**Hand-over note: visit to an amateur robot-combat team**

The team enters a 12 lb class with three-minute fights. They need one robot this year, which they will build and repair themselves: a four-wheel combat robot with a vertical spinning disc. Materials, bought parts and outside work should stay under €2,000.

What they asked for:

- Ready to fight, it weighs no more than 12 lb (5.44 kg).
- It fits their carrying case, 460 × 350 × 180 mm inside.
- It runs at 22.2 V, to suit their packs and chargers.
- The disc stores at least 500 J. The event caps tip speed at 110 m/s, on a fresh pack too.
- It drives at 2.5 m/s or more, pushes an opponent of its own weight, and keeps driving when upside down.
- It gets under an edge 3 mm off the floor.
- A fresh pack goes in within ten minutes between fights, using hand tools.

Loads to design for:

- 7,000 N for 3 ms, pressing the disc down as it throws an opponent.
- 3,000 N on each half of the front in a ram.
- A 1 m fall on its back or wheels, 3,000 N in all.
- A 500 N knock on the top or rear.
- A 200 N sideways knock on anything that stands above the body.

The arena is indoors, with grit and metal chips on the floor.

Event safety rules:

- The disc is locked mechanically outside the arena.
- Power is cut from outside with one hand tool, without opening the robot.
- A lamp shows when power is on.
- Everything stops if the radio link is lost.

The team also wants their mascot's face on the front: two stick-on toy eyes, 22 mm across, which they supply.

**Design reasoning**

**1. The hit and the scales govern**

The 7,000 N hit sizes the shaft, bearings and the path to the ground. The 5.44 kg limit decides most materials. x runs forward, heights are from the ground.

**2. One tooth on a windowed disc**

On a fresh pack (25.2 V) a 970 rpm/V motor geared down 1.62 turns the disc at 15,070 rpm. A 63 mm tip radius then gives 99 m/s. At 70 mm it would pass the 110 m/s cap.

Two teeth would balance each other, but they halve the bite. At 3.05 m/s and 220 rev/s the robot advances 13.9 mm per turn. One tooth, 13 mm high, can use nearly all of that; two would get 7 mm each. A raised sector opposite balances the single tooth.

The disc is 12 mm wear steel of 450 HB. Its windows save about 240 g against a solid 100 mm disc, for less than a quarter of the inertia. The rotor has about 8.7 × 10⁻⁴ kg m², so at 1,380 rad/s it stores 0.83 kJ.

**3. The shaft turns in needle bearings**

The disc sits 6 mm right of centre between bearings 69 mm apart. The right one takes 7,000 × 40.5/69 = 4.1 kN. A 6001 ball bearing on the same 12 mm shaft has a static rating near 2.4 kN and would dent. An RNA4901 needle bearing carries 10 kN in a 24 mm diameter. Steel cups, pressed into the uprights, hold the bearings, and their lips help to keep grit out.

As a point load the hit would bend the shaft with 117 N m. The hub spreads it over 27.7 mm, which brings that to about 96 N m. The keyed section has 128 mm³, which gives 750 MPa. Hardened 42CrMo4 yields at 900 MPa or more. The margin is thin.

**4. The weapon belt slips on purpose**

A toothed motor pulley would pass every sudden stop into a 5 mm motor shaft. The motor therefore drives through a smooth 20.5 mm drum, and only the disc's pulley has teeth. With 80 N in each strand and friction near 0.36, the drum slips at 0.8 N m. The motor peaks at 0.55 N m.

At the disc the motor gives 0.49 N m continuously, so spin-up takes roughly 2.5 s. A slotted plate sets the tension.

**5. Uprights that reach the ground**

Two 4 mm plates of 7075, 66 mm apart, carry the rotor. Their feet hang 1 mm above the ground, lower than the wedges' lips (1.8 mm) and the floor plate (4 mm). After 1 mm of tyre squash the front of each foot lands. It lies ahead of the shaft, so the wheels share the hit until the sole under the shaft, 0.5 mm higher, lands too. Even 4.1 kN on the front's 121 mm² is 34 MPa.

The tips stand 154.5 mm high. Upside down, the robot rests on them and on the 80 mm rear wheels, and the tooth clears the arena floor by 10 mm. A 200 N side knock on a tip bends the plate at the bearing bore: 200 N × 65.5 mm over 57 mm³ is 230 MPa, about half of yield.

**6. A box of slotted plates**

A box milled from solid would be stiffer, but it would take much of the €2,000. Flat plates with 12.6 mm fingers need no jig. Sawn nut blocks screw them together, and a bent plate can be replaced alone.

Floor, side walls and rear wall are 3 mm 7075. A floor of 2 mm steel would add about 370 g. The lid is polycarbonate, because the receiver's aerial is inside and needs a face that passes radio. The bulkhead is polycarbonate too, since it carries the fuse.

**7. Four driven wheels, two motors**

A gearmotor at each wheel would add two units of 290 g. Instead, one 36 mm gearmotor a side drives both wheels by T5 belts. The two 73 mm units face each other with 38 mm between them in the 190 mm wide box.

Tooth counts of 20, 28 and 21 match the rim speeds of the 80 and 60 mm wheels. Rated torque gives 1.4 N m / 40 mm = 35 N a side, 70 N in all. Grip at a friction of 0.8 is 42 N, so the tyres slip before the motors stall.

Axle centres are fixed and stretch each belt by 0.3 mm, so nothing needs adjusting. Each axle is held in the side wall and in a 12.7 mm polyethylene rail, which also guards the wheels. The axle ends stand 13.3 mm past the rails and set the overall width.

**8. Wedges, with loose forks ahead**

Two 3 mm wear-steel wedges at 66° leave a 40 mm gap for the disc. If one support gap of 55 mm took the whole ram at its middle, bending would be 41 N m over 105 mm³, or 390 MPa. The steel yields near 1,200 MPa.

A fixed blade low enough to scrape would catch on floor seams. Each fork therefore hinges freely and rests its 0.8 mm tip on the floor. The wedge stops it at about 16° up and 40° down. The eyes sit on the wedges' upper ears.

**9. Electrics behind the bulkhead**

- A six-cell 1,800 mAh pack lies in a foam-lined well, with 8 mm of foam towards the rear wall.
- A printed tray carries one 80 A controller, two of 35 A, the receiver and the distribution board.
- A hex key through the lid turns the main switch. A lit button on the lid is the lamp.
- The weapon leads pass through slots in the bulkhead, clear of the motor's spinning bell. The lid's only lead has a slack loop and a plug.
- All motors at peak draw 88 A through a 60 A fuse. It must ride through short peaks.

**Making, for one robot**

- Laser-cut: floor, walls, uprights, motor plate, disc, guard, wedges and forks. Bearing and axle holes are then bored or reamed. Fork brackets are cut and bent.
- Routed: lid, bulkhead and rails. Corners are rounded 0.8 mm on lid and bulkhead, with room left for them where they meet the slotted plates.
- Turned: shaft, cups, hub, motor pulley, axles, spacers, braces and standoffs. The shaft is then milled, hardened and ground.
- Milled: the disc's toothed pulley.
- Sawn and tapped: nut blocks, wedge blocks and drive hubs.
- Printed in nylon: wheel cores, drive pulleys and tray. Bearing seats are bored afterwards.
- Moulded: the rubber tyres, keyed by lugs and glued.
- Etched, soldered and varnished: the distribution board.
- Bought: motors, belts, bearings, clamp collars, key, lock pin, the other electrics and screws.

**Assembly and service**

1. Stand rear wall, bulkhead and uprights on the floor plate.
2. Lower in the weapon motor with its plate. Fit the braces and hang the belt.
3. Bring the rotor in from ahead and slide the shaft in from the right. Add key, spacer, inner ring and outer collar from the left, clamp the two-piece middle collar round the shaft, then tension the belt.
4. Screw in the loaded tray.
5. Build each side complete with motor, wheels and rail, and attach it.
6. Add the wedges, pack and lid.

A pack change means six lid screws, two straps and one plug. A wheel change also needs the rail off and the axle screw undone from inside, because the belt centres are fixed.

**Check against the brief**

- Mass: estimated at 5.4 kg, only 40 g under the limit. To be tested on the scales.
- Case: met, 411 × 311 × 155 mm.
- 22.2 V: met.
- Energy: met, 0.83 kJ unloaded. A nearly flat pack (19.2 V) and 10% speed loss still leave 500 J.
- Tip speed: met, 99 m/s on a fresh pack.
- Drive speed: met, 3.05 m/s, and 2.6 m/s at 19.2 V.
- Pushing: to be tested, since tyre grip decides it.
- Upside down: clearance met. Steering on two wheels is to be tested.
- 3 mm edge: met by the fork tips, 0.8 mm thick and resting on the floor.
- Three-minute fight: to be tested. The pack allows a mean of 36 A; all motors at rated load draw 44 A. The fight's mean current must be worked out; above 36 A it needs a larger pack.
- Hit: to be tested, because of the shaft's margin. Fatigue at the keyway has yet to be calculated.
- Ram and side knock: the plates hold by calculation; the joints behind them are to be calculated too, then tested.
- Fall on its back: to be tested once the rear axles and bearings are strengthened, since those wheels land too.
- 500 N knocks: not met on the lid. Beside the disc, its free edge lies 49 mm from the side wall with nothing under it. A knock on the front corner there bends the lid with 22 N m over 158 mm³, or about 140 MPa, twice what polycarbonate bears. That edge must be propped or stiffened before release. The rear is to be tested.
- Fall on its wheels: not met. A landing with all 3,000 N on one rear wheel puts 1.7 kN on the rail. The 6 mm axle then bends with 18 N m over 21 mm³, or 850 MPa, more than twice what its stainless steel bears. The outer wheel bearing takes 2.1 kN against a static rating near 0.6 kN, and would dent. The rail gives way too: its nearest standoff, 65 mm ahead of the axle, gets at least 60 N m over 98 mm³, or 610 MPa, about twice the yield of its aluminium. Before release, the axles, their bearings and the rails' mounts must be made to carry 3,000 N on one wheel; any added weight eats into the 40 g left on the scales. The model still has the weaker parts.
- Pack change: to be tested.
- Safety: a 6 mm pin through both uprights and a disc window locks the weapon. Switch and lamp are met. The radio stop is to be tested.
- Grit and chips: not met. The lid and walls have open 5 mm holes around the electrics, which must be covered before release.
- Eyes: met, two of 22 mm.
- Cost: not costed. Materials, bought parts and outside work must be priced against the €2,000 before release. Slotted plates, sawn blocks, printed cores and stock bearings serve it.

One weakness stays open. The tooth reaches x = 298 mm and the wedge lips reach 301 mm. It bites corners and whatever the forks lift, but not a flat upright face. To reach one, the wedge lips, the forks and their brackets must end behind the tooth; the team has yet to say whether it needs that.

design.py (build123d, millimetres) builds the pieces and their assembly, and ends with product, the parts list, where each made piece names the folder of its shop programs. Its other words: bodies: what moves as one, the first standing still; joins: how the copies of a body hold; joints: a tree, each at 0 in the pose drawn; stops: copies that meet at the end of a range; couples: gears, screws, belts and cables; rolls: how it runs on the floor; cables: drawn only; order: each copy with the way it comes from, and how far; show: about six seconds of the product at work; along: threaded on before the wire is fixed; beside: lies by the product; yearly: how many are made in a year; spec: the ratings, loads, sizes and flows of such a product; drives: what moves each axis. Part 1 of 3:

FILE: design.py
"""A 12 lb four-wheel combat robot with a vertical disc.

x points forward, y to the robot's left. Of each pair, the first copy is the right one.
Upright plates are drawn flat in (x, z); what turns is drawn about its own z.
"""
import math

from build123d import *


SIDES = (-1, 1)
M3, M4, M5 = 3, 4, 5
COARSE = {M3: 0.5, M4: 0.7, M5: 0.8}
M4_CORE, DRILL_POINT = 3.3, 118
M3_CLEAR, M4_CLEAR, M5_CLEAR = 3.4, 4.5, 5.5
LEAD_IN, SEAT_LEAD_IN = 0.4, 0.3

# Box
PLATE = 3
BOX_REAR, BOX_HALF = -18, 95
BOX_BOTTOM, BOX_TOP = 4, 66
FLOOR_Z, LID_Z, WALL_Y = BOX_BOTTOM + PLATE, BOX_TOP - PLATE, BOX_HALF - PLATE
PLAY = 0.2  # on each side of a finger or tab
ROUTED_CORNER, LID_GAP = 0.8, 0.4  # the router leaves round corners, and the lid stands back for them
FINGER, FINGER_PITCH, FIRST_FINGER = 12.6, 24, -4
TOP_FINGERS = [FIRST_FINGER + FINGER_PITCH * k for k in range(11)]
BOTTOM_FINGERS = [FIRST_FINGER + FINGER_PITCH * k for k in range(13)]
REAR_FINGERS = [side * (28 + FINGER_PITCH * k) for side in SIDES for k in range(3)]
CORNER_FINGERS = (23, 47)  # heights
GRID, GRID_HOLE = 30, 5
GRID_Y = (20, 50, 80)
LID_FRONT, LID_TILT, LID_SLIDE = 262, 7, 55  # it slides in under the shaft, tail raised
LID_NOTCH_X, LID_NOTCH_HALF = 169, 43
LID_RELIEF_X, LID_RELIEF, LID_RELIEF_HALF = 236, 12, 54
LID_RELIEF_HOLES = (219, 249)
FLOOR_NOTCH_X = 200
BULKHEAD_X, BULKHEAD_TABS_Y = 129.5, (-68, -20, 20, 68)
LEAD_SLOT_Y, LEAD_SLOT_DEPTH = -52, 5  # three slots in the bulkhead hold the weapon motor's leads off its bell

# Nut blocks in the corners of the box
BLOCK, BLOCK_WIDTH, BLOCK_THREAD = 17, 10, 8.5
BLOCK_IN, BLOCK_UP = 12, 11  # its screws, from the wall and from the floor or lid
LID_BLOCKS_X, FLOOR_BLOCKS_X = (30, 180), (30, 180, 270)
REAR_BLOCK_Y, UPRIGHT_BLOCK_X = 65, 215

# Wedges: y across, s up the slope, n out of the front face
WEDGE_ANGLE, WEDGE_BEVEL, WEDGE_TOE, WEDGE_T = 66, 60, 301.5, 3
WEDGE_INNER, WEDGE_OUTER, WEDGE_FOOT, WEDGE_CORNER = 20, 151.5, 2, 69
EAR_ROOT, EAR_SHOULDER, EAR_SLOPE = (59.5, 82.5), (46.5, 111), 25
EAR_NOTCH = (26, 94)  # right wedge only, beside the weapon pulley
WEDGE_RAIL_S = (29, 58)
WEDGE_SCREW_S = 44
WEDGE_SPARE_HOLE = (105.5, 48)
WEDGE_SMALL_S, WEDGE_SMALL_HOLE = (6, 26), 3
WOOD_SCREW, WOOD_SCREW_LENGTH, WOOD_CLEAR, WOOD_PILOT = 3.5, 25, 3.7, 2.5
WEDGE_BLOCK = (31, 16, 23)  # along s, y and n
WEDGE_BLOCK_S, WEDGE_BLOCK_N, WEDGE_BLOCK_THREAD = 21, -20, 10.5
WEDGE_BLOCK_SCREWS = (27, WEDGE_SCREW_S)
EYE, EYE_AT, EYE_BACK, EYE_DOME, PUPIL, PUPIL_DROP = 22, (37.5, 98), 0.8, 4.2, 13, 2.5
EYE_RIM, EYE_FILM = 1, 0.3

# Forks
FORK_Y, FORK_S, FORK_T, FORK_PLAY, FORK_BORE = 92, 17, 4, 0.3, 4.3
FORK_REACH, FORK_TIP = 74, 0.8
FORK_HEEL, FORK_BROW, FORK_CROOK = (-15.5, 13.5), (-1.5, 14), (11.5, -10.5)  # from the pivot
FORK_KNEE, FORK_BACK = (7, -18.3), [(3, -14.7), (-6, -3), (-14.5, 9)]
BRACKET_T, BRACKET_LEG, BRACKET_WIDTH, BRACKET_HOLE_AT = 2, 23, 16, 13.5
BRACKET_BEND, BRACKET_CROWN, BRACKET_CORNER = 2, 3.5, 4

# Side rails and running gear
RAIL_Y, RAIL_T, RAIL_BOTTOM, RAIL_TOP, RAIL_TAIL = 129.5, 12.7, 5, 61, -24
RAIL_ACCESS, RAIL_AXLE_HOLE = 14.5, 6.1
STANDOFFS, STANDOFF_D, STANDOFF_THREAD = ((74, 26), (175, 31)), 10, 11
AXLE_D, AXLE_END, AXLE_COLLAR, AXLE_THREAD, AXLE_SPIGOT = 6, 155.5, 8.5, 6, PLATE - PLAY
AXLE_SEAT = AXLE_D - 0.03  # slides into the bearings and the wall's reamed hole
END_PLAY = 0.2
WHEEL_Y, WHEEL_LENGTH = 98, 30  # wheel cores and drive pulleys fill the same width of the bay
WHEEL_BEARING = (6, 15, 5)  # 696-2RS
WHEEL_BEARING_RING, WHEEL_BORE, WHEEL_SEAT, WHEEL_SEAT_DEPTH = 8.9, 12.5, 14.9, 5.1
WHEEL_THROAT, WHEEL_RELIEF = 9.2, 1  # the throat keeps the bearing spacer in line for the axle
REAR_D, REAR_WIDTH, REAR_RIBS, REAR_BARREL = 80, 20, 28, 34
FRONT_D, FRONT_WIDTH, FRONT_RIBS, FRONT_BARREL = 60, 18, 22, 28
GROOVE_R, GROOVE_DEPTH, RIB_EDGE = 1.9, 1.7, 0.8
LUGS, LUG_D = 8, 6  # they key the tyre to its core
TYRE_PINS, TYRE_PIN_R, TYRE_PIN_D, TYRE_PIN_DEPTH = 8, 30, 2, 3
CORE_HOLES, CORE_HOLE_R, CORE_HOLE_D = 8, 12.5, 4
FLANGE, TRACK = 1.5, 7.5
REAR_FLANGE, FRONT_FLANGE, DRIVE_FLANGE, DRIVE_WAIST = 52, 38, 42, 26
DRIVE_X, DRIVE_Z = 111, 27

# Belts: tooth counts give both wheels the same rim speed
PITCH = 5
DRIVE_TEETH, REAR_TEETH, FRONT_TEETH, DRIVE_BELT_TEETH = 20, 28, 21, 65
DRIVE_STRETCH = 0.3  # the fixed centres draw each drive belt so much longer than it is sold: about 40 N a strand
DISC_TEETH, WEAPON_BELT_TEETH = 26, 60
T5 = {"width": 6, "back": 0.55, "land": 0.45, "tooth": [(0.9, 1.2), (1.3, 0)]}
T5_GROOVE = (3.3, 1.8, 1.9)  # mouth, floor, depth
HTD = {"width": 9, "back": 1.17, "land": 0.57, "tooth": [(0.58, 1.94), (1.07, 1.61), (1.44, 0.97), (1.8, 0)]}
HTD_GROOVE_R, HTD_GROOVE_DEPTH, HTD_TIP_R = 1.6, 2.2, 0.5  # HTD 5M

# Gearmotors: 36 mm planetary face
GEAR_D, GEAR_LENGTH, GEAR_CAN, GEAR_BOSS, GEAR_BOSS_HEIGHT = 36, 33, 40, 22, 2.5
GEAR_PCD, GEAR_THREAD = 28, 7
GEAR_SHAFT, GEAR_SHAFT_LENGTH, GEAR_FLAT, GEAR_FLAT_FROM, GEAR_END_THREAD = 8, 30, 3, 9, 11
PULLEY_FIT, PULLEY_RECESS, PULLEY_WEB = 0.1, 13, 3
HEX, HEX_LENGTH, HEX_SCREW = 17, 16, 5

# Uprights and rotor
UPRIGHT_Y, UPRIGHT_T = 33, 4
UPRIGHT_OUT = UPRIGHT_Y + UPRIGHT_T
UPRIGHT_BACK, UPRIGHT_SHOULDER_Z = 213, 110
FOOT_Z, FOOT_X, FOOT_STEP, FOOT_RAMP = 1, 260, 0.5, 4  # the feet are the frame's lowest edges, under the wedges' lips
FOOT_SLOT, FOOT_SLOT_X = (3, 3.5), 279
UPRIGHT_TIP, UPRIGHT_TIP_R, UPRIGHT_TIP_HOLE = (219, 148.5), 6, 5
LOCK_AT, LOCK_HOLE, LOCK_MOUTH = (232, 113.5), 6.5, 8  # takes the pin that locks the disc between fights
UPRIGHT_TAIL, UPRIGHT_TAIL_TOP, UPRIGHT_LEDGE = BULKHEAD_X + PLATE + 1, 59, LID_NOTCH_X - 1  # the tail stands clear of the bulkhead; the ledge carries the lid behind its notch
UPRIGHT_TAB_X, UPRIGHT_TAB = 160, 20
DISC_X, DISC_Z, DISC_POSE = 235, 83, 78
DISC_T, DISC_R, DISC_RIM_R, DISC_HUB_R, SPOKES, SPOKE, WINDOW_CORNER = 12, 50, 37, 19, 4, 8.5, 2.5
WEIGHT_R, WEIGHT_FROM, WEIGHT_TO, WEIGHT_RAMP = 53, -55, 30, 16  # the tooth's counterweight
TOOTH_R, TOOTH_AT, TOOTH_RAMP, TOOTH_RAKE, TOOTH_MID_R = 63, 180, 42, 2, 55.2
SHAFT_D, SHAFT_RIGHT, SHAFT_LENGTH = 12, 76, 130
SHAFT_SEAT = SHAFT_D - 0.02  # ground to slide through the hub and both inner rings by hand
KEY, KEY_LENGTH, KEY_SINK, KEY_RISE, KEY_AT = 4, 25, 2.5, 1.8, 90  # DIN 6885
HUB_D, HUB_FIT, HUB_FLANGE, HUB_FLANGE_T, HUB_TAIL = 20, 0.02, 38, 3, 5
ROTOR_PCD, ROTOR_SCREWS = 28, 4
GUARD_D, GUARD_T, PULLEY_WIDTH = 54, 2.5, 13  # the guard only keeps the belt off the disc
BEARING_D, BEARING_WIDTH, BEARING_SEAT = 24, 13, 23.98  # RNA4901 needle bearing in an N7 seat: 10 kN static, against 4.1 kN in a hit
RACE_D, RACE_LENGTH = 16, 20  # its inner ring, IR 12 x 16 x 20
CUP_D, CUP_GRIP, CUP_FLANGE, CUP_OUT = 27, 0.03, 30, 4
CUP_NOSE, CUP_LIP, CUP_LIP_T = 26.8, 16.6, 1  # the lip runs close to the inner ring and keeps grit out
PULLEY_NEST, PULLEY_NEST_DEPTH = 28, 4.5  # the rotor hangs by it on the right cup until the shaft is in
THRUST_BORE, THRUST_D, THRUST_T = 16.2, 24, 1.5
SHIM_BORE, SHIM_D = 12.1, 15
COLLAR_D, COLLAR_WIDTH, COLLAR_SLIT, COLLAR_SCREW_R, COLLAR_SEAT, COLLAR_POSE = 26, 10, 1.2, 9.3, 3, 13
COLLAR_Y = UPRIGHT_OUT + CUP_OUT + THRUST_T + END_PLAY
HUB_NOSE = COLLAR_Y - RACE_LENGTH  # the disc's left face lies on the centre line
SHIM_LENGTH = HUB_NOSE - HUB_TAIL - COLLAR_WIDTH

# Weapon lock: pin and clip are drawn out for the fight, and lie behind the robot
LOCK_PIN, LOCK_PIN_LENGTH, LOCK_HEAD, LOCK_HEAD_T, LOCK_CROSS_HOLE, LOCK_GRIP = 6, 85, 10, 2, 2, 2 * UPRIGHT_OUT + 3
CLIP_WIRE, CLIP_LENGTH = 1.6, 36
LOCK_PIN_LIES, LOCK_CLIP_LIES = (-25, 20), (-21, 45)

# Weapon motor and its plate
MOTOR_D, MOTOR_LENGTH, MOTOR_BASE, MOTOR_STATOR = 35, 48, 7, 29
MOTOR_SHAFT, MOTOR_SHAFT_LENGTH, MOTOR_FLAT, MOTOR_THREAD = 5, 21, 2, 6
MOTOR_HOLES = ((12.5, 0), (-12.5, 0), (0, 9.5), (0, -9.5))  # 35 mm outrunner face, 25 by 19
MOTOR_SLOPE, MOTOR_WINDOW, MOTOR_SLOT, MOTOR_PAD, MOTOR_PLATE_BORE = 33, 20, 15, 38, 8
MOTOR_BOLT, BRACES, LOBE, REAR_LOBE, TENSION = (193, 58), ((140.5, 51), (183, 17)), 17, 13.5, 3
BRACE_D, BRACE_THREAD, WASHER_T = 10, 11, 1
PINION_HUB, PINION_HUB_LENGTH, PINION_FACE, PINION_FLANGE, PINION_FLANGE_T, PINION_GAP = 14, 5, 11, 28, 1, 0.5
PINION_DRUM = 20.5  # smooth: with 80 N in each strand the belt drives, and slips at about 0.8 N m when a hit stops the disc
PINION_SCREW, PINION_SCREWS = 4, ((0, MOTOR_FLAT), (90, MOTOR_SHAFT / 2))  # length; angle and seat of each

# Switch and button on the lid
SWITCH_AT, SWITCH_TURN, SWITCH_SCREWS, SWITCH_HOLE = (42, -3), -42, 29, 15
SWITCH_HEAD, SWITCH_HEAD_TOP, SWITCH_KEY = 8, 5, 4
SWITCH, SWITCH_THREAD, SWITCH_STEM, SWITCH_LUG, SWITCH_LUG_PITCH = (28, 27, 16), 8.5, 9, (4, 5, 1.5), 16
SWITCH_FOOT_AT, SWITCH_FOOT_T, SWITCH_FOOT_BORE = (9, 9.5), 2, 6.5  # two sunk holes screw it to the tray
BUTTON_AT, BUTTON_THREAD, BUTTON_NUT, BUTTON_NUT_T = (30, 20), 7, 10, 1.8
BUTTON_CAP, BUTTON_CAP_HEIGHT, BUTTON_HEIGHT = 5.3, 4, 9
BUTTON_BODY, BUTTON_TAG, BUTTON_TAG_Y = (9.5, 7), 3, 2

# Tray for the battery and the electrics
TRAY_T, TRAY_WALL, TRAY_GAP, TRAY_CORNER = 3, 2.5, 0.5, 3
TRAY_STEP, TRAY_FRONT, TRAY_HALF, TRAY_WINDOW = 36, 96, 87, (28, 34)
TRAY_SCREWS = [(x, side * y) for x, y in ((12, 65), (91, 52)) for side in SIDES]
TRAY_BOSS, TRAY_BOSS_HEIGHT, INSERT_D, INSERT_LENGTH = 9, 8, 5, 6
SMALL_BOSS, TAPPING, TAPPING_LENGTH, TAPPING_PILOT, TAPPING_CLEAR = 7, 2.9, 9.5, 2.3, 3.2
STRAP_GROOVE = 1.5  # straps and ties pass under the tray, inside the floor
WEB_FOOT, WEB_WINDOW, WEB_WINDOW_AT = 45.5, (9, 14), (38, 19)  # two webs under the switch; the signal leads pass through them
BUTTON_ROOM = 8  # the notch in the well's front wall runs so far past the button

# Electrics
PAD_T, REAR_PAD_T, END_PAD_T, PAD_INSET = 2, 8, 5, 1.5
TRAY_Z = FLOOR_Z + TRAY_T
DECK_Z = TRAY_Z + PAD_T
BATTERY = (33, 104, 42)  # on its side, in a well of foam
BATTERY_X, BATTERY_Z = BOX_REAR + PLATE + REAR_PAD_T + BATTERY[0] / 2, DECK_Z + BATTERY[2] / 2
WELL_FRONT, WELL_HALF, WELL_DEPTH = BATTERY_X + BATTERY[0] / 2 + PAD_T, BATTERY[1] / 2 + END_PAD_T, BATTERY[2] + 2 * PAD_T
XT90, XT60, MR60, MR30 = (21, 10.4, 20), (16, 8, 8), (21, 8, 8), (13, 5, 8)  # power plugs: wide, thick, long
XT90_POLES, XT60_POLES, MR60_POLES, MR30_POLES = 11, 7.2, 6, 3.5
PLUG_WALL, PLUG_NOSE, PLUG_GRIP = 1, 6, 0.04
SOCKET_X, SOCKET_Y, SOCKET_Z = 20, 67, 44  # the mouth of the pack's socket
PACK_LEADS_X, PACK_LEADS_NOTCH = 5, 6
FUSE, FUSE_Y, FUSE_RISE, FUSE_THREAD, FUSE_SCREWS = (54, 16, 20), 29, 2, 8.5, 30  # on the bulkhead
STRAP_Y, STRAP_WIDTH, STRAP_T = 34, 16, 1.2
DRIVE_TIE_X, OUTER_TIE_X, TIE_WIDTH = 74, 60, 3.6
BAY_REAR, DRIVE_ESC_Y, OUTER_BAY_Y = 48, 44, 74
DRIVE_ESC, WEAPON_ESC, RECEIVER = (38, 20, 8), (42, 26, 12), (30, 26, 12)
DRIVE_SUPPLY_X, DRIVE_PHASE_X, WEAPON_SUPPLY_X, WEAPON_PHASE_X = 61, 82, 72, 85.5  # the controllers' sockets
SINK_LENGTH, SINK_FIN = 9, 1.2
SERVO_PLUG, SERVO_PLUG_OUT, SERVO_PITCH, SERVO_PLUGS, SIGNAL_Z = (14, 2.6, 8), 8, 3, 5, DECK_Z + 5  # three channels, supply, bind
SERVO_POLES = {-1: "white", 0: "red", 1: "black"}  # signal, plus and minus, from below
BOARD, BOARD_X, BOARD_Z, BOARD_HOLES, BOARD_HOLE, BOARD_CORNER = (44, 50, 1.6), 68, 17, (36, 42), 3.2, 2
BOARD_PADS = {  # plus, minus
    "battery": ((74.5, 5), (74.5, 15)),
    **{name: [(x + way * XT60_POLES / 2, y) for way in SIDES] for name, x, y in (("weapon", WEAPON_SUPPLY_X, -14), ("right drive", DRIVE_SUPPLY_X, -21), ("left drive", DRIVE_SUPPLY_X, 14))},
    "receiver": ((49, 6), (49, 9.5)),
}
WIRE_HOLES = {"battery": 3.75, "weapon": 3, "right drive": 3, "left drive": 3}
LAMP_AT = (2 * GRID, GRID_Y[0])  # under a hole of the lid

# Leads: silicone wire by its outside diameter
AWG12, AWG14, AWG18, SIGNAL = 4, 3.5, 2.3, 1.2
BEND = 3.25  # diameters
OUTLET_ANGLE, OUTLET_RISE, PHASE_ANGLES = 120, 1, (60, 78, 96)  # where the leads leave the gearmotors and the weapon motor
BIND_LOOP, BIND_LOOP_R = (68, 42, 60), 16  # slack for opening the lid

# Screw heads and washers: ISO 7380, ISO 4762, ISO 10642, ISO 7089, ISO 7093
BUTTON_HEADS = {M3: (5.7, 1.65, 2), M4: (7.6, 2.2, 2.5), M5: (9.5, 2.75, 3)}  # across, high, key
CAP_HEADS = {M3: (5.5, 3, 2.5), M4: (7, 4, 3)}
COUNTERSUNK_HEAD = 2.24
WASHERS = {M4: (4.3, 9, 0.8), M5: (5.3, 10, WASHER_T)}
LARGE_WASHERS = {M3: (3.2, 9, 0.8), M4: (4.3, 12, 1)}
SET_SCREW_KEYS = {M3: 1.5, M4: 2}

UP = (Align.CENTER, Align.CENTER, Align.MIN)
DOWN = (Align.CENTER, Align.CENTER, Align.MAX)
ABOVE, BELOW, LEFT, RIGHT, AHEAD, BACK = (0, 0, 1), (0, 0, -1), (0, 1, 0), (0, -1, 0), (1, 0, 0), (-1, 0, 0)


def polar(radius, angle, centre=(0, 0)):
    return centre[0] + radius * math.cos(math.radians(angle)), centre[1] + radius * math.sin(math.radians(angle))


def heading(a, b):
    return math.degrees(math.atan2(b[1] - a[1], b[0] - a[0]))


def across(at, y, way=-1, turn=0):
    """A place at (x, z) whose z runs across the robot, with its x turned up from forward."""
    forward, up = polar(1, turn)
    return Plane((at[0], y, at[1]), (forward, 0, up), (0, way, 0)).location


def facing(point, way):
    return Plane(point, z_dir=way).location


WEDGE = Plane((WEDGE_TOE, 0, 0), (0, 1, 0), (math.sin(math.radians(WEDGE_ANGLE)), 0, math.cos(math.radians(WEDGE_ANGLE))))


def on_wedge(s, n):
    point = WEDGE.from_local_coords((0, s, n))
    return point.X, point.Z


def behind_wedge(z):
    """The point (x, z) of the wedges' back face at that height."""
    slope = math.radians(WEDGE_ANGLE)
    return WEDGE_TOE - z / math.tan(slope) - WEDGE_T / math.sin(slope), z


def pitch_r(teeth):
    return teeth * PITCH / (2 * math.pi)


def centres(driver, driven, length):
    """The distance between two pulleys that a belt of that length spans."""
    r1, r2, span = pitch_r(driver), pitch_r(driven), length / 3
    for _ in range(20):
        lean = math.asin((r1 - r2) / span)
        span = (length - r1 * (math.pi + 2 * lean) - r2 * (math.pi - 2 * lean)) / (2 * math.cos(lean))
    return span


class Belt:
    """A toothed belt that leaves its first pulley toward a heading, in mesh with a groove of that pulley at phase."""

    def __init__(self, first, second, teeth, form, toward, phase=0, stretch=0):
        self.r1, self.r2, self.teeth, self.form, self.toward = pitch_r(first), pitch_r(second), teeth, form, toward
        self.length = teeth * PITCH + stretch
        self.span = centres(first, second, self.length)
        self.lean = math.asin((self.r1 - self.r2) / self.span)
        self.run = self.span * math.cos(self.lean)
        self.first_tooth = (math.pi / 2 - self.lean + math.radians(toward - phase)) * self.r1 % PITCH
        self.second_phase = toward + math.degrees(math.pi / 2 - self.lean - (self.first_tooth - self.run) / self.r2)

    def point(self, s, h):
        """The point s along the pitch line, clockwise from the top of the first pulley, and h outside it."""
        s %= self.length
        sin, cos, wrap = math.sin(self.lean), math.cos(self.lean), self.r2 * (math.pi - 2 * self.lean)
        if s < self.run:
            return (self.r1 + h) * sin + s * cos, (self.r1 + h) * cos - s * sin
        s -= self.run
        if s < wrap:
            return polar(self.r2 + h, math.degrees(math.pi / 2 - self.lean - s / self.r2), (self.span, 0))
        s -= wrap
        if s < self.run:
            return self.span + (self.r2 + h) * sin - s * cos, -(self.r2 + h) * cos - s * sin
        return polar(self.r1 + h, math.degrees(self.lean - math.pi / 2 - (s - self.run) / self.r1))


def axle_at(teeth, wheel_d, way):
    rise = wheel_d / 2 - DRIVE_Z
    return DRIVE_X + way * math.sqrt(centres(DRIVE_TEETH, teeth, DRIVE_BELT_TEETH * PITCH + DRIVE_STRETCH) ** 2 - rise ** 2), wheel_d / 2


DRIVE_AT, DISC_AT = (DRIVE_X, DRIVE_Z), (DISC_X, DISC_Z)
REAR_AT, FRONT_AT = axle_at(REAR_TEETH, REAR_D, -1), axle_at(FRONT_TEETH, FRONT_D, 1)
REAR_BELT = Belt(DRIVE_TEETH, REAR_TEETH, DRIVE_BELT_TEETH, T5, heading(DRIVE_AT, REAR_AT), stretch=DRIVE_STRETCH)
FRONT_BELT = Belt(DRIVE_TEETH, FRONT_TEETH, DRIVE_BELT_TEETH, T5, heading(DRIVE_AT, FRONT_AT), stretch=DRIVE_STRETCH)
MOTOR_TEETH = (PINION_DRUM / 2 + HTD["tooth"][0][1] + HTD["land"]) / pitch_r(1)  # what the smooth drum counts as: the belt rides on the tips of its teeth
WEAPON_BELT = Belt(DISC_TEETH, MOTOR_TEETH, WEAPON_BELT_TEETH, HTD, 180 + MOTOR_SLOPE, DISC_POSE)
MOTOR_AT = polar(WEAPON_BELT.span, WEAPON_BELT.toward, DISC_AT)
PIVOT_AT = on_wedge(FORK_S, BRACKET_HOLE_AT)
OUTER_TRACK = WHEEL_LENGTH - FLANGE - TRACK
SPACER_LENGTH = RAIL_Y - WHEEL_Y - WHEEL_LENGTH
RAIL_MID = RAIL_Y + RAIL_T / 2
WEDGE_SCREW_Y = UPRIGHT_OUT + WEDGE_BLOCK[1] / 2
BRACKET_HEEL = FORK_T / 2 + FORK_PLAY
PULLEY_Y = -DISC_T - HUB_FLANGE_T - GUARD_T
MOTOR_Y = -UPRIGHT_OUT - PLATE
PINION_Y = -UPRIGHT_OUT + PINION_GAP
HEX_Y = WALL_Y + GEAR_SHAFT_LENGTH - PULLEY_WEB - HEX_LENGTH
FUSE_HOLES = [(FUSE_Y + way * FUSE_SCREWS / 2, LID_Z - BLOCK_UP) for way in SIDES]
GEAR_SCREWS = [polar(GEAR_PCD / 2, 45 + 90 * k, DRIVE_AT) for k in range(4)]
ROTOR_HOLES = [polar(ROTOR_PCD / 2, 45 + 360 * k / ROTOR_SCREWS) for k in range(ROTOR_SCREWS)]
BOARD_POSTS = [(BOARD_X + i * BOARD_HOLES[0] / 2, j * BOARD_HOLES[1] / 2) for i in SIDES for j in SIDES]
SWITCH_HOLES = [polar(way * SWITCH_SCREWS / 2, SWITCH_TURN, SWITCH_AT) for way in SIDES]
SWITCH_FEET = [(SWITCH_AT[0] + way * SWITCH_FOOT_AT[0], SWITCH_AT[1] + way * SWITCH_FOOT_AT[1]) for way in SIDES]
SWITCH_LUGS = [(SWITCH_AT[0] + SWITCH[0] / 2 + SWITCH_LUG[0], SWITCH_AT[1] + way * SWITCH_LUG_PITCH / 2, LID_Z - SWITCH[2] / 2) for way in SIDES]
SHELF_Z = LID_Z - SWITCH[2]
LEAD_SLOTS_Y = [LEAD_SLOT_Y + k * MR60_POLES for k in (-1, 0, 1)]
SERVO_PLUG_Y = [(k - SERVO_PLUGS + 1.5) * SERVO_PITCH for k in range(SERVO_PLUGS)]
TIED = [(x, side * y, width) for side in SIDES for x, y, width in ((DRIVE_TIE_X, DRIVE_ESC_Y, DRIVE_ESC[1]), (OUTER_TIE_X, OUTER_BAY_Y, RECEIVER[1]))]

# Nut blocks: the corner they sit in, the way off the wall, the way off the floor, lid or rear wall, the wall's thickness
NUT_BLOCKS = [
    *[((x, side * WALL_Y, FLOOR_Z), (0, -side, 0), ABOVE, PLATE) for side in SIDES for x in FLOOR_BLOCKS_X],
    *[((x, side * WALL_Y, LID_Z), (0, -side, 0), BELOW, PLATE) for side in SIDES for x in LID_BLOCKS_X],
    *[((BOX_REAR + PLATE, side * REAR_BLOCK_Y, FLOOR_Z), AHEAD, ABOVE, PLATE) for side in SIDES],
    ((BULKHEAD_X, 0, FLOOR_Z), BACK, ABOVE, PLATE),
    *[((UPRIGHT_BLOCK_X, side * UPRIGHT_OUT, FLOOR_Z), (0, side, 0), ABOVE, UPRIGHT_T) for side in SIDES],
    *[((BOX_REAR + PLATE, side * WALL_Y, LID_Z - BLOCK_UP), (0, -side, 0), AHEAD, PLATE) for side in SIDES],
]
FLOOR_SCREWS, LID_SCREWS, CORNER_SCREWS = [[(at[0] + BLOCK_IN * way[0], at[1] + BLOCK_IN * way[1]) for at, way, up, _ in NUT_BLOCKS if up == own] for own in (ABOVE, BELOW, AHEAD)]


# ---------------------------------------------------------------- box

def deck_outline(front, fingers, gap):
    """Floor or lid: fingers into the side walls, notches for the rear wall."""
    with BuildSketch() as outline:
        with Locations((BOX_REAR, 0)):
            Rectangle(front - BOX_REAR, 2 * (WALL_Y - gap), align=(Align.MIN, Align.CENTER))
        with Locations(*[(x, 0) for x in fingers]):
            Rectangle(FINGER, 2 * BOX_HALF)
        with Locations(*[(BOX_REAR, y) for y in REAR_FINGERS]):
            Rectangle(2 * (PLATE + gap), FINGER + 2 * PLAY, mode=Mode.SUBTRACT)
    return outline.sketch


def make_floor():
    """Shut and smooth underneath, with its screws sunk."""
    front = behind_wedge(FLOOR_Z)[0] - PLAY
    with BuildPart() as floor:
        with BuildSketch():
            add(deck_outline(front, BOTTOM_FINGERS, PLAY))
            with Locations((FLOOR_NOTCH_X, 0)):
                Rectangle(front, 2 * (UPRIGHT_OUT + PLAY), align=(Align.MIN, Align.CENTER), mode=Mode.SUBTRACT)
            with Locations(*[(UPRIGHT_TAB_X, side * (UPRIGHT_Y + UPRIGHT_T / 2)) for side in SIDES]):
                Rectangle(UPRIGHT_TAB + 2 * PLAY, UPRIGHT_T + 2 * PLAY, mode=Mode.SUBTRACT)
            with Locations(*[(BULKHEAD_X + PLATE / 2, y) for y in BULKHEAD_TABS_Y]):
                Rectangle(PLATE + 2 * PLAY, FINGER + 2 * (ROUTED_CORNER + PLAY), mode=Mode.SUBTRACT)
        extrude(amount=PLATE)
        with Locations(*[facing((x, y, 0), BELOW) for x, y in FLOOR_SCREWS + TRAY_SCREWS]):
            CounterSinkHole(GRID_HOLE / 2, COUNTERSUNK_HEAD * M4 / 2, counter_sink_angle=90)
    return floor.part


def make_lid():
    grid = [(GRID * i, side * y) for side in SIDES for y, rows in zip(GRID_Y, (6, 7, 9)) for i in range(rows)]
    with BuildPart() as lid:
        with BuildSketch() as outline:
            add(deck_outline(LID_FRONT, TOP_FINGERS, LID_GAP))
            with Locations((LID_NOTCH_X, 0)):
                Rectangle(LID_FRONT, 2 * LID_NOTCH_HALF, align=(Align.MIN, Align.CENTER), mode=Mode.SUBTRACT)
            with Locations((LID_RELIEF_X, 0)):
                Rectangle(LID_RELIEF, 2 * LID_RELIEF_HALF, mode=Mode.SUBTRACT)
            fillet(outline.vertices(), ROUTED_CORNER)
            with Locations(*grid, *[(x, side * GRID_Y[1]) for side in SIDES for x in LID_RELIEF_HOLES]):
                Circle(GRID_HOLE / 2, mode=Mode.SUBTRACT)
            with Locations(BUTTON_AT):
                Circle(BUTTON_THREAD / 2 + PLAY, mode=Mode.SUBTRACT)
            with Locations(SWITCH_AT):
                Circle(SWITCH_HOLE / 2, mode=Mode.SUBTRACT)
            with Locations(*SWITCH_HOLES):
                Circle(M3_CLEAR / 2, mode=Mode.SUBTRACT)
        extrude(amount=PLATE)
    return lid.part


def make_side_wall():
    upper = [(x, LID_Z - BLOCK_UP) for x in (BOX_REAR + PLATE + BLOCK_UP, *range(GRID, 9 * GRID, GRID))]
    lower = [(GRID * i, FLOOR_Z + BLOCK_UP) for i in range(10) if abs(GRID * i - DRIVE_X) > GRID]
    with BuildPart() as wall:
        with BuildSketch():
            Polygon((BOX_REAR, BOX_BOTTOM), behind_wedge(BOX_BOTTOM), behind_wedge(BOX_TOP), (BOX_REAR, BOX_TOP), align=None)
            with Locations(*[(x, BOX_TOP) for x in TOP_FINGERS], *[(x, BOX_BOTTOM) for x in BOTTOM_FINGERS]):
                Rectangle(FINGER + 2 * PLAY, 2 * PLATE, mode=Mode.SUBTRACT)
            with Locations(*[(BOX_REAR, z) for z in CORNER_FINGERS]):
                Rectangle(2 * (PLATE + PLAY), FINGER + 2 * PLAY, mode=Mode.SUBTRACT)
            with Locations(*upper, *lower):
                Circle(GRID_HOLE / 2, mode=Mode.SUBTRACT)
            with Locations(REAR_AT, FRONT_AT):
                Circle(AXLE_D / 2, mode=Mode.SUBTRACT)
            with Locations(*STANDOFFS):
                Circle(M4_CLEAR / 2, mode=Mode.SUBTRACT)
            with Locations(DRIVE_AT):
                Circle(GEAR_BOSS / 2 + PLAY / 2, mode=Mode.SUBTRACT)
            with Locations(*GEAR_SCREWS):
                Circle(M3_CLEAR / 2, mode=Mode.SUBTRACT)
        extrude(amount=PLATE)
    return wall.part


def make_rear_wall():
    """Drawn in (y, z)."""
    middle = (BOX_BOTTOM + BOX_TOP) / 2
    with BuildPart() as wall:
        with BuildSketch():
            with Locations((0, middle)):
                Rectangle(2 * WALL_Y, LID_Z - FLOOR_Z)
            with Locations(*[(y, middle) for y in REAR_FINGERS]):
                Rectangle(FINGER, BOX_TOP - BOX_BOTTOM)
            with Locations(*[(0, z) for z in CORNER_FINGERS]):
                Rectangle(2 * BOX_HALF, FINGER)
            with Locations(*[(side * REAR_BLOCK_Y, FLOOR_Z + BLOCK_UP) for side in SIDES], *[(side * y, LID_Z - BLOCK_UP) for side in SIDES for y in GRID_Y]):
                Circle(GRID_HOLE / 2, mode=Mode.SUBTRACT)
        extrude(amount=PLATE)
    return wall.part


def make_bulkhead():
    """Shuts the electrics off from the weapon, from wall to wall and from floor to lid; drawn in (y, z)"""
    with BuildPart() as wall:
        with BuildSketch() as outline:
            with Locations((0, (FLOOR_Z + LID_Z) / 2)):
                Rectangle(2 * (WALL_Y - PLAY), LID_Z - FLOOR_Z)
            with Locations(*[(y, FLOOR_Z) for y in BULKHEAD_TABS_Y]):
                Rectangle(FINGER, 2 * PLATE)
            fillet(outline.vertices(), ROUTED_CORNER)
            with Locations(*[(y, LID_Z) for y in LEAD_SLOTS_Y]):
                SlotOverall(2 * LEAD_SLOT_DEPTH, AWG14 + PLAY, rotation=90, mode=Mode.SUBTRACT)
            with Locations((0, FLOOR_Z + BLOCK_UP), *FUSE_HOLES):
                Circle(GRID_HOLE / 2, mode=Mode.SUBTRACT)
        extrude(amount=PLATE)
    return wall.part


def make_nut_block():
    """The wall lies on x = 0, the floor or lid on y = 0."""
    with BuildPart() as block:
        Box(BLOCK, BLOCK, BLOCK_WIDTH, align=(Align.MIN, Align.MIN, Align.CENTER))
        with Locations(facing((0, BLOCK_UP, 0), (1, 0, 0)), facing((BLOCK_IN, 0, 0), (0, 1, 0))):
            Cylinder(M4_CORE / 2, BLOCK, align=UP, mode=Mode.SUBTRACT)
            Cylinder(M4 / 2, BLOCK_THREAD, align=UP, mode=Mode.SUBTRACT)
    return block.part


# ---------------------------------------------------------------- weapon

def make_upright():
    shoulder, sole, toe = behind_wedge(UPRIGHT_SHOULDER_Z), FOOT_Z + FOOT_STEP, behind_wedge(WEDGE_FOOT)
    foot = [(FLOOR_NOTCH_X + PLAY, BOX_BOTTOM), (FLOOR_NOTCH_X + FOOT_RAMP, sole), (FOOT_X, sole), (FOOT_X, FOOT_Z), (toe[0] - FOOT_RAMP, FOOT_Z), toe]
    flank = heading(UPRIGHT_TIP, shoulder) + math.degrees(math.acos(UPRIGHT_TIP_R / math.dist(UPRIGHT_TIP, shoulder)))
    with BuildPart() as upright:
        with BuildSketch() as outline:
            with BuildLine():
                Polyline(polar(UPRIGHT_TIP_R, 180, UPRIGHT_TIP), (UPRIGHT_BACK, UPRIGHT_TAIL_TOP), (UPRIGHT_LEDGE, UPRIGHT_TAIL_TOP), (UPRIGHT_LEDGE, LID_Z), (UPRIGHT_TAIL, LID_Z),
                         (UPRIGHT_TAIL, FLOOR_Z), (FLOOR_NOTCH_X + PLAY, FLOOR_Z), *foot, shoulder, polar(UPRIGHT_TIP_R, flank, UPRIGHT_TIP))
                CenterArc(UPRIGHT_TIP, UPRIGHT_TIP_R, flank, 180 - flank)
            make_face()
            fillet(outline.vertices().sort_by_distance((UPRIGHT_BACK, UPRIGHT_TAIL_TOP))[0], UPRIGHT_TIP_R)
            with Locations(MOTOR_BOLT):
                Circle(LOBE / 2)
            with Locations((UPRIGHT_TAB_X, FLOOR_Z)):
                Rectangle(UPRIGHT_TAB, 2 * PLATE)
            with Locations(MOTOR_AT):  # the motor lifts out with its plate and pulley
                Rectangle(MOTOR_SLOT, LID_Z, align=(Align.CENTER, Align.MIN), mode=Mode.SUBTRACT)
            with Locations((FOOT_SLOT_X, FOOT_Z)):
                Rectangle(*FOOT_SLOT, align=(Align.CENTER, Align.MIN), mode=Mode.SUBTRACT)
            holes = {
                CUP_D: [DISC_AT],
                UPRIGHT_TIP_HOLE: [UPRIGHT_TIP],
                MOTOR_WINDOW: [MOTOR_AT],
                M5_CLEAR: BRACES,
                M4_CLEAR: [MOTOR_BOLT, (UPRIGHT_BLOCK_X, FLOOR_Z + BLOCK_UP), *[on_wedge(s, WEDGE_BLOCK_N) for s in WEDGE_BLOCK_SCREWS]],
            }
            for d, places in holes.items():
                with Locations(*places):
                    Circle(d / 2, mode=Mode.SUBTRACT)
        extrude(amount=UPRIGHT_T)
        chamfer([e for e in upright.edges().filter_by(GeomType.CIRCLE) if abs(e.radius - CUP_D / 2) < 0.01], SEAT_LEAD_IN)
        with Locations((*LOCK_AT, UPRIGHT_T)):
            CounterSinkHole(LOCK_HOLE / 2, LOCK_MOUTH / 2, counter_sink_angle=90)
    return upright.part


def make_bearing_cup():
    """Pressed into the upright, whose outer face is z = 0"""
    spigot, nose, seat, flange, floor = (CUP_D + CUP_GRIP) / 2, CUP_NOSE / 2, BEARING_SEAT / 2, CUP_FLANGE / 2, CUP_OUT - BEARING_WIDTH
    end = floor - CUP_LIP_T
    with BuildPart() as cup:
        with BuildSketch(Plane.XZ):
            Polygon((CUP_LIP / 2, end), (nose - LEAD_IN, end), (nose, end + LEAD_IN), (nose, -UPRIGHT_T - LEAD_IN), (spigot, -UPRIGHT_T), (spigot, 0),
                    (flange, 0), (flange, CUP_OUT), (seat, CUP_OUT), (seat, floor), (CUP_LIP / 2, floor), align=None)
        revolve(axis=Axis.Z)
        chamfer(cup.edges().filter_by(GeomType.CIRCLE).group_by(Axis.Z)[-1], LEAD_IN)
    return cup.part


def make_shaft_spacer():
    """Between the middle collar and the left inner ring"""
    return ring(SHIM_BORE, SHIM_D, SHIM_LENGTH)


def tapped_rod(d, length, thread, depth):
    with BuildPart() as rod:
        Cylinder(d / 2, length, align=UP)
        chamfer(rod.edges().filter_by(GeomType.CIRCLE), LEAD_IN)
        with Locations(facing((0, 0, 0), (0, 0, 1)), facing((0, 0, length), (0, 0, -1))):
            add(tapped_hole(thread, depth), mode=Mode.SUBTRACT)
    return rod.part


def drilled_depth(thread, depth):
    return depth + 3 * COARSE[thread]


def tapped_hole(thread, depth):
    """A blind tapped hole along z, with the tap drill's run-out and point."""
    core, deep = (thread - COARSE[thread]) / 2, drilled_depth(thread, depth)
    with BuildPart(mode=Mode.PRIVATE) as hole:
        with BuildSketch(Plane.XZ):
            Polygon((0, 0), (thread / 2, 0), (thread / 2, depth), (core, depth), (core, deep), (0, deep + core / math.tan(math.radians(DRILL_POINT / 2))), align=None)
        revolve(axis=Axis.Z)
    return hole.part


def make_upright_brace():
    """Ties the uprights together behind the disc"""
    return tapped_rod(BRACE_D, 2 * UPRIGHT_Y, M5, BRACE_THREAD)


def make_motor_plate():
    """Slides along the belt to tension it."""
    bolts = [(x - MOTOR_AT[0], z - MOTOR_AT[1]) for x, z in (MOTOR_BOLT, *BRACES)]
    with BuildPart() as plate:
        with BuildSketch():
            Circle(MOTOR_PAD / 2)
            for bolt, lobe in zip(bolts, (LOBE, REAR_LOBE, LOBE)):
                SlotCenterPoint((bolt[0] / 2, bolt[1] / 2), bolt, lobe)
            Circle(MOTOR_PLATE_BORE / 2, mode=Mode.SUBTRACT)
            for bolt, clear in zip(bolts, (M4_CLEAR, M5_CLEAR, M5_CLEAR)):
                with Locations(bolt):
                    SlotCenterToCenter(TENSION, clear, rotation=MOTOR_SLOPE, mode=Mode.SUBTRACT)
        extrude(amount=PLATE)
        with Locations(*[facing((x, y, 0), (0, 0, -1)) for x, y in MOTOR_HOLES]):
            CounterSinkHole(M3_CLEAR / 2, COUNTERSUNK_HEAD * M3 / 2, counter_sink_angle=90)
    return plate.part


def make_disc():
    """One tooth; the raised sector opposite balances it, the keyways, the key and the collars. It turns anticlockwise about z."""
    ramp_in, ramp_out, tooth_foot = WEIGHT_FROM - WEIGHT_RAMP, WEIGHT_TO + WEIGHT_RAMP, TOOTH_AT - TOOTH_RAMP
    with BuildSketch() as windows:
        Circle(DISC_RIM_R)
        Circle(DISC_HUB_R, mode=Mode.SUBTRACT)
        with PolarLocations(DISC_RIM_R / 2, SPOKES):
            Rectangle(DISC_R, SPOKE, mode=Mode.SUBTRACT)
        fillet(windows.vertices(), WINDOW_CORNER)
    with BuildPart() as disc:
        with BuildSketch() as outline:
            with BuildLine():
                Line(polar(DISC_R, ramp_in), polar(WEIGHT_R, WEIGHT_FROM))
                CenterArc((0, 0), WEIGHT_R, WEIGHT_FROM, WEIGHT_TO - WEIGHT_FROM)
                Line(polar(WEIGHT_R, WEIGHT_TO), polar(DISC_R, ramp_out))
                CenterArc((0, 0), DISC_R, ramp_out, tooth_foot - ramp_out)
                ThreePointArc(polar(DISC_R, tooth_foot), polar(TOOTH_MID_R, TOOTH_AT - TOOTH_RAMP / 2), polar(TOOTH_R, TOOTH_AT))
                Line(polar(TOOTH_R, TOOTH_AT), polar(DISC_R, TOOTH_AT - TOOTH_RAKE))
                CenterArc((0, 0), DISC_R, TOOTH_AT - TOOTH_RAKE, 360 + ramp_in - TOOTH_AT + TOOTH_RAKE)
            make_face()
            fillet(outline.vertices().sort_by_distance(polar(DISC_R, TOOTH_AT - TOOTH_RAKE))[0], 2 * WINDOW_CORNER)
            add(windows.sketch, mode=Mode.SUBTRACT)
            Circle(HUB_D / 2, mode=Mode.SUBTRACT)
            with Locations(*ROTOR_HOLES):
                Circle(M4_CLEAR / 2, mode=Mode.SUBTRACT)
        extrude(amount=DISC_T)
        chamfer([e for e in disc.edges().filter_by(GeomType.CIRCLE).group_by(Axis.Z)[-1] if abs(e.radius - HUB_D / 2) < 0.01], LEAD_IN)
    return disc.part


def make_disc_hub():
    """Centres disc, guard and pulley, and is keyed to the shaft; z = 0 is the disc's left face."""
    with BuildPart() as hub:
        with Locations((0, 0, -HUB_TAIL)):
            Cylinder((HUB_D - HUB_FIT) / 2, HUB_TAIL + HUB_NOSE, align=UP)
        with Locations((0, 0, DISC_T)):
            Cylinder(HUB_FLANGE / 2, HUB_FLANGE_T, align=UP)
        Hole(SHAFT_D / 2)
        ends = hub.edges().filter_by(GeomType.CIRCLE).group_by(Axis.Z)
        chamfer(ends[0] + ends[-1], LEAD_IN)
        with Locations(*[(x, y, DISC_T + HUB_FLANGE_T) for x, y in ROTOR_HOLES]):
            Hole(M4_CLEAR / 2, HUB_FLANGE_T)
        with Locations(Rot(0, 0, KEY_AT)):
            Box(SHAFT_D / 2 + KEY_RISE, KEY, 4 * HUB_NOSE, align=(Align.MIN, Align.CENTER, Align.CENTER), mode=Mode.SUBTRACT)
    return hub.part


def make_belt_guard():
    with BuildPart() as guard:
        with BuildSketch():
            Circle(GUARD_D / 2)
            Circle(HUB_D / 2 + PLAY / 2, mode=Mode.SUBTRACT)
            with Locations(*ROTOR_HOLES):
                Circle(M4_CLEAR / 2, mode=Mode.SUBTRACT)
        extrude(amount=GUARD_T)
    return guard.part


def htd_teeth(teeth):
    """The outline of a pulley for HTD 5M belts, with a groove on x."""
    outside = pitch_r(teeth) - HTD["land"]
    with BuildSketch(mode=Mode.PRIVATE) as outline:
        Circle(outside)
        with PolarLocations(outside - HTD_GROOVE_DEPTH + HTD_GROOVE_R, teeth):
            Circle(HTD_GROOVE_R, mode=Mode.SUBTRACT)
        fillet([v for v in outline.vertices() if math.hypot(v.X, v.Y) > outside - 0.01], HTD_TIP_R)
    return outline.sketch


def make_weapon_pulley():
    with BuildPart() as pulley:
        extrude(htd_teeth(DISC_TEETH), PULLEY_WIDTH)
        Hole(HUB_D / 2)
        chamfer([e for e in pulley.edges().filter_by(GeomType.CIRCLE).group_by(Axis.Z)[0] if abs(e.radius - HUB_D / 2) < 0.01], LEAD_IN)
        with Locations((0, 0, PULLEY_WIDTH)):
            CounterSinkHole(PULLEY_NEST / 2, PULLEY_NEST / 2 + LEAD_IN, PULLEY_NEST_DEPTH, counter_sink_angle=90)
        with Locations(*ROTOR_HOLES):
            Hole(M4 / 2)
    return pulley.part


def make_motor_pulley():
    """A smooth drum between flanges: the weapon's slip clutch"""
    with BuildPart() as pulley:
        Cylinder(PINION_HUB / 2, PINION_HUB_LENGTH, align=UP)
        with Locations((0, 0, PINION_HUB_LENGTH)):
            Cylinder(PINION_FLANGE / 2, PINION_FACE + 2 * PINION_FLANGE_T, align=UP)
        with Locations((0, 0, PINION_HUB_LENGTH + PINION_FLANGE_T)):
            Cylinder(PINION_FLANGE / 2, PINION_FACE, align=UP, mode=Mode.SUBTRACT)
            Cylinder(PINION_DRUM / 2, PINION_FACE, align=UP)
        with Locations(facing((0, 0, 0), BELOW)):
            CounterSinkHole((MOTOR_SHAFT + HUB_FIT) / 2, MOTOR_SHAFT / 2 + LEAD_IN, counter_sink_angle=90)
        with Locations(*[facing((0, 0, PINION_HUB_LENGTH / 2), (*polar(1, angle), 0)) for angle, _ in PINION_SCREWS]):
            Cylinder(M3 / 2, PINION_HUB, align=UP, mode=Mode.SUBTRACT)
    return pulley.part


def make_weapon_shaft():
    """Keyed from end to end; z = 0 is the robot's centre line."""
    with BuildPart() as shaft:
        with Locations((0, 0, SHAFT_RIGHT)):
            Cylinder(SHAFT_SEAT / 2, SHAFT_LENGTH, align=DOWN)
        chamfer(shaft.edges().filter_by(GeomType.CIRCLE), LEAD_IN)
        with Locations((SHAFT_D / 2, 0, 0)):
            Box(2 * KEY_SINK, KEY, 2 * SHAFT_LENGTH, mode=Mode.SUBTRACT)
    return shaft.part


# ---------------------------------------------------------------- wedges and forks

def wedge_plate(side):
    def ear_top(y):
        return y, EAR_SHOULDER[1] + (EAR_SHOULDER[0] - y) * math.tan(math.radians(EAR_SLOPE))

    ear = [ear_top(EAR_NOTCH[0]), EAR_NOTCH, (WEDGE_INNER, EAR_NOTCH[1])] if side < 0 else [ear_top(WEDGE_INNER)]
    corners = [(WEDGE_INNER, WEDGE_FOOT), (WEDGE_OUTER, WEDGE_FOOT), (WEDGE_OUTER, WEDGE_CORNER), EAR_ROOT, EAR_SHOULDER, *ear]
    feet = [(FORK_Y + way * (BRACKET_HEEL + BRACKET_HOLE_AT), FORK_S) for way in SIDES]
    holes = {M4_CLEAR: [(WEDGE_SCREW_Y, WEDGE_SCREW_S), *feet], GRID_HOLE: [WEDGE_SPARE_HOLE], WEDGE_SMALL_HOLE: [(FORK_Y, s) for s in WEDGE_SMALL_S]}
    with BuildPart() as wedge:
        with BuildSketch() as outline:
            Polygon(*[(side * y, s) for y, s in corners][::side], align=None)
            fillet(outline.vertices().group_by(Axis.Y)[0], 1.5)
            for d, places in holes.items():
                with Locations(*[(side * y, s) for y, s in places]):
                    Circle(d / 2, mode=Mode.SUBTRACT)
        extrude(amount=-WEDGE_T)
        split(bisect_by=Plane((0, WEDGE_FOOT, 0), z_dir=(0, *polar(1, 90 - WEDGE_BEVEL))))  # ground from behind, so that the lip is its lowest edge
        with Locations(*[(side * RAIL_MID, s) for s in WEDGE_RAIL_S]):
            CounterSinkHole(WOOD_CLEAR / 2, WOOD_SCREW, counter_sink_angle=90)
    return wedge.part


def make_right_wedge():
    return wedge_plate(-1)


def make_left_wedge():
    return wedge_plate(1)

def make_wedge_block():
    """Joins wedge and upright: x across the robot, y up the slope, z = 0 on the wedge's back"""
    length, width, depth = WEDGE_BLOCK
    with BuildPart() as block:
        Box(width, length, depth, align=(Align.CENTER, Align.MIN, Align.MAX))
        with Locations(facing((0, WEDGE_SCREW_S - WEDGE_BLOCK_S, 0), (0, 0, -1))):
            add(tapped_hole(M4, WEDGE_BLOCK_THREAD), mode=Mode.SUBTRACT)
        with Locations(*[facing((0, s - WEDGE_BLOCK_S, WEDGE_BLOCK_N + WEDGE_T), (1, 0, 0)) for s in WEDGE_BLOCK_SCREWS]):
            Hole(M4 / 2)
    return block.part


def bracket_leg():
    """Foot or ear of a fork bracket, from the heel outward along x."""
    with BuildSketch(mode=Mode.PRIVATE) as leg:
        with BuildLine():
            end = BRACKET_LEG - BRACKET_CROWN
            Polyline((end, BRACKET_WIDTH / 2), (0, BRACKET_WIDTH / 2), (0, -BRACKET_WIDTH / 2), (end, -BRACKET_WIDTH / 2))
            ThreePointArc((end, -BRACKET_WIDTH / 2), (BRACKET_LEG, 0), (end, BRACKET_WIDTH / 2))
        make_face()
        fillet(leg.vertices().group_by(Axis.X)[-1], BRACKET_CORNER)
        with Locations((BRACKET_HOLE_AT, 0)):
            Circle(M4_CLEAR / 2, mode=Mode.SUBTRACT)
    return leg.sketch


def make_fork_bracket():
    """The foot runs along x, the ear along z."""
    leg = bracket_leg()
    with BuildPart() as bracket:
        with BuildSketch(Plane.XZ) as section:
            Polygon((0, 0), (BRACKET_LEG, 0), (BRACKET_LEG, BRACKET_T), (BRACKET_T, BRACKET_T), (BRACKET_T, BRACKET_LEG), (0, BRACKET_LEG), align=None)
            fillet(section.vertices().sort_by_distance((BRACKET_T, BRACKET_T))[0], BRACKET_BEND)
            fillet(section.vertices().sort_by_distance((0, 0))[0], BRACKET_BEND + BRACKET_T)
        extrude(amount=BRACKET_WIDTH / 2, both=True)
        for plane in (Plane.XY, Plane((0, 0, 0), (0, 0, 1), (1, 0, 0))):
            with BuildSketch(plane):
                add(leg)
            extrude(amount=BRACKET_LEG, mode=Mode.INTERSECT)
    return bracket.part


def make_fork():
    floor = -PIVOT_AT[1]
    with BuildPart() as fork:
        with BuildSketch() as outline:
            Polygon(FORK_KNEE, (FORK_REACH, floor), (FORK_REACH, floor + FORK_TIP), FORK_CROOK, FORK_BROW, FORK_HEEL, *FORK_BACK[::-1], align=None)
            fillet(outline.vertices().sort_by_distance(FORK_CROOK)[0], FORK_T)
            Circle(FORK_BORE / 2, mode=Mode.SUBTRACT)
        extrude(amount=FORK_T)
    return fork.part


def fork_swing(corner, way):
    """How far the fork turns until that corner meets the wedge."""
    return (way * math.degrees(math.acos(-BRACKET_HOLE_AT / math.hypot(*corner)))) - (heading((0, 0), corner) - (90 - WEDGE_ANGLE))


# ---------------------------------------------------------------- running gear

def make_side_rail():
    tail_r = (RAIL_TOP - RAIL_BOTTOM) / 2
    tail = (RAIL_TAIL + tail_r, RAIL_BOTTOM + tail_r)
    with BuildPart() as rail:
        with BuildSketch():
            with BuildLine():
                Polyline((tail[0], RAIL_BOTTOM), behind_wedge(RAIL_BOTTOM), behind_wedge(RAIL_TOP), (tail[0], RAIL_TOP))
                CenterArc(tail, tail_r, 90, 180)
            make_face()
            for d, places in {RAIL_AXLE_HOLE: (REAR_AT, FRONT_AT), M4_CLEAR: STANDOFFS, RAIL_ACCESS: (DRIVE_AT,)}.items():
                with Locations(*places):
                    Circle(d / 2, mode=Mode.SUBTRACT)
        extrude(amount=RAIL_T)
        with Locations(*[facing((*on_wedge(s, -WEDGE_T), RAIL_T / 2), (WEDGE.z_dir.X, WEDGE.z_dir.Z, 0)) for s in WEDGE_RAIL_S]):
            Hole(WOOD_PILOT / 2, WOOD_SCREW_LENGTH)
    return rail.part


def make_rail_standoff():
    """Between wall and rail, inside the belt's loop"""
    return tapped_rod(STANDOFF_D, RAIL_Y - BOX_HALF, M4, STANDOFF_THREAD)


def make_axle():
    """Its spigot stands in the side wall, whose outer face is z = 0; the wheel's bearings stop on its collar."""
    length = AXLE_END - BOX_HALF
    with BuildPart() as axle:
        with Locations((0, 0, -AXLE_SPIGOT)):
            Cylinder(AXLE_SEAT / 2, AXLE_SPIGOT + length, align=UP)
        chamfer(axle.edges().filter_by(GeomType.CIRCLE), LEAD_IN)
        Cylinder(AXLE_COLLAR / 2, WHEEL_Y - BOX_HALF, align=UP)
        with Locations(facing((0, 0, -AXLE_SPIGOT), (0, 0, 1)), facing((0, 0, length), (0, 0, -1))):
            add(tapped_hole(M3, AXLE_THREAD), mode=Mode.SUBTRACT)
    return axle.part


def make_axle_spacer():
    """Keeps the wheel off the rail"""
    return ring(RAIL_AXLE_HOLE, AXLE_COLLAR, SPACER_LENGTH)


def make_bearing_spacer():
    """Between the inner rings of a wheel's two bearings"""
    return ring(RAIL_AXLE_HOLE, AXLE_COLLAR, WHEEL_LENGTH - 2 * WHEEL_BEARING[2])


def t5_teeth(teeth):
    """The outline of a pulley for T5 belts, with a groove on x."""
    mouth, floor, depth = T5_GROOVE
    outside = pitch_r(teeth) - T5["land"]
    with BuildSketch(mode=Mode.PRIVATE) as outline:
        Circle(outside)
        with PolarLocations(outside, teeth):
            Polygon((0, mouth / 2), (-depth, floor / 2), (-depth, -floor / 2), (0, -mouth / 2), align=None, mode=Mode.SUBTRACT)
    return outline.sketch


def barrel(d):
    """The seat of a tyre, with its driving lugs."""
    with BuildSketch(mode=Mode.PRIVATE) as outline:
        Circle(d / 2)
        with PolarLocations(d / 2, LUGS):
            Circle(LUG_D / 2)
    return outline.sketch


def wheel_bore():
    """A seat for a 696 bearing at each end, with a lead-in; the shoulders stand back, so that the spacer alone is clamped."""
    seat, deep, relief, throat = WHEEL_SEAT / 2, WHEEL_SEAT_DEPTH, WHEEL_BORE / 2, WHEEL_THROAT / 2
    half = [(seat + LEAD_IN, 0), (seat, LEAD_IN), (seat, deep), (relief, deep), (relief, deep + WHEEL_RELIEF), (throat, deep + WHEEL_RELIEF + relief - throat)]
    with BuildPart(mode=Mode.PRIVATE) as bore:
        with BuildSketch(Plane.XZ):
            Polygon((0, 0), *half, *[(r, WHEEL_LENGTH - z) for r, z in half[::-1]], (0, WHEEL_LENGTH), align=None)
        revolve(axis=Axis.Z)
    return bore.part


def make_rear_wheel_core():
    """Pulley inboard, tyre outboard."""
    with BuildPart() as core:
        Cylinder(REAR_FLANGE / 2, WHEEL_LENGTH - REAR_WIDTH, align=UP)
        with Locations((0, 0, FLANGE)):
            Cylinder(REAR_FLANGE / 2, TRACK, align=UP, mode=Mode.SUBTRACT)
        extrude(t5_teeth(REAR_TEETH), FLANGE + TRACK)
        extrude(barrel(REAR_BARREL), WHEEL_LENGTH)
        add(wheel_bore(), mode=Mode.SUBTRACT)
        with Locations((0, 0, WHEEL_LENGTH)), PolarLocations(CORE_HOLE_R, CORE_HOLES):
            Hole(CORE_HOLE_D / 2, REAR_WIDTH)
    return core.part


def make_front_wheel_core():
    """Tyre inboard."""
    with BuildPart() as core:
        with Locations((0, 0, FRONT_WIDTH)):
            Cylinder(FRONT_FLANGE / 2, WHEEL_LENGTH - FRONT_WIDTH, align=UP)
        with Locations((0, 0, OUTER_TRACK)):
            Cylinder(FRONT_FLANGE / 2, TRACK, align=UP, mode=Mode.SUBTRACT)
        extrude(Plane.XY.offset(OUTER_TRACK) * t5_teeth(FRONT_TEETH), TRACK)
        extrude(barrel(FRONT_BARREL), FRONT_WIDTH)
        add(wheel_bore(), mode=Mode.SUBTRACT)
    return core.part


def tread(d, ribs, seat):
    with BuildSketch(mode=Mode.PRIVATE) as outline:
        Circle(d / 2)
        with PolarLocations(d / 2 - GROOVE_DEPTH + GROOVE_R, ribs):
            Circle(GROOVE_R, mode=Mode.SUBTRACT)
        fillet(outline.vertices(), RIB_EDGE)
        add(barrel(seat), mode=Mode.SUBTRACT)
    return outline.sketch


def make_rear_tyre():
    with BuildPart() as tyre:
        extrude(tread(REAR_D, REAR_RIBS, REAR_BARREL), REAR_WIDTH)
        with Locations((0, 0, REAR_WIDTH)), PolarLocations(TYRE_PIN_R, TYRE_PINS):
            Hole(TYRE_PIN_D / 2, TYRE_PIN_DEPTH)
    return tyre.part


def make_front_tyre():
    with BuildPart() as tyre:
        extrude(tread(FRONT_D, FRONT_RIBS, FRONT_BARREL), FRONT_WIDTH)
    return tyre.part


def make_drive_pulley():
    """Inner track to the rear wheel."""
    shaft_end, socket = WALL_Y + GEAR_SHAFT_LENGTH - WHEEL_Y, HEX / 2 + PLAY
    with BuildPart() as pulley:
        Cylinder(DRIVE_WAIST / 2, WHEEL_LENGTH, align=UP)
        for track, flange in ((FLANGE, DRIVE_FLANGE), (OUTER_TRACK, FRONT_FLANGE)):
            with Locations((0, 0, track - FLANGE), (0, 0, track + TRACK)):
                Cylinder(flange / 2, FLANGE, align=UP)
            extrude(Plane.XY.offset(track) * t5_teeth(DRIVE_TEETH), TRACK)
        with BuildSketch():  # for the hexagon hub
            RegularPolygon(socket, 6, major_radius=False, rotation=30)
        extrude(amount=shaft_end - PULLEY_WEB, mode=Mode.SUBTRACT)
        chamfer(pulley.faces().sort_by(Axis.Z)[0].inner_wires()[0].edges(), 2 * LEAD_IN)
        Cylinder(GEAR_SHAFT / 2 + PULLEY_FIT, WHEEL_LENGTH, align=UP, mode=Mode.SUBTRACT)
        with Locations((0, 0, shaft_end)):
            Cylinder(PULLEY_RECESS / 2, WHEEL_LENGTH, align=UP, mode=Mode.SUBTRACT)
    return pulley.part
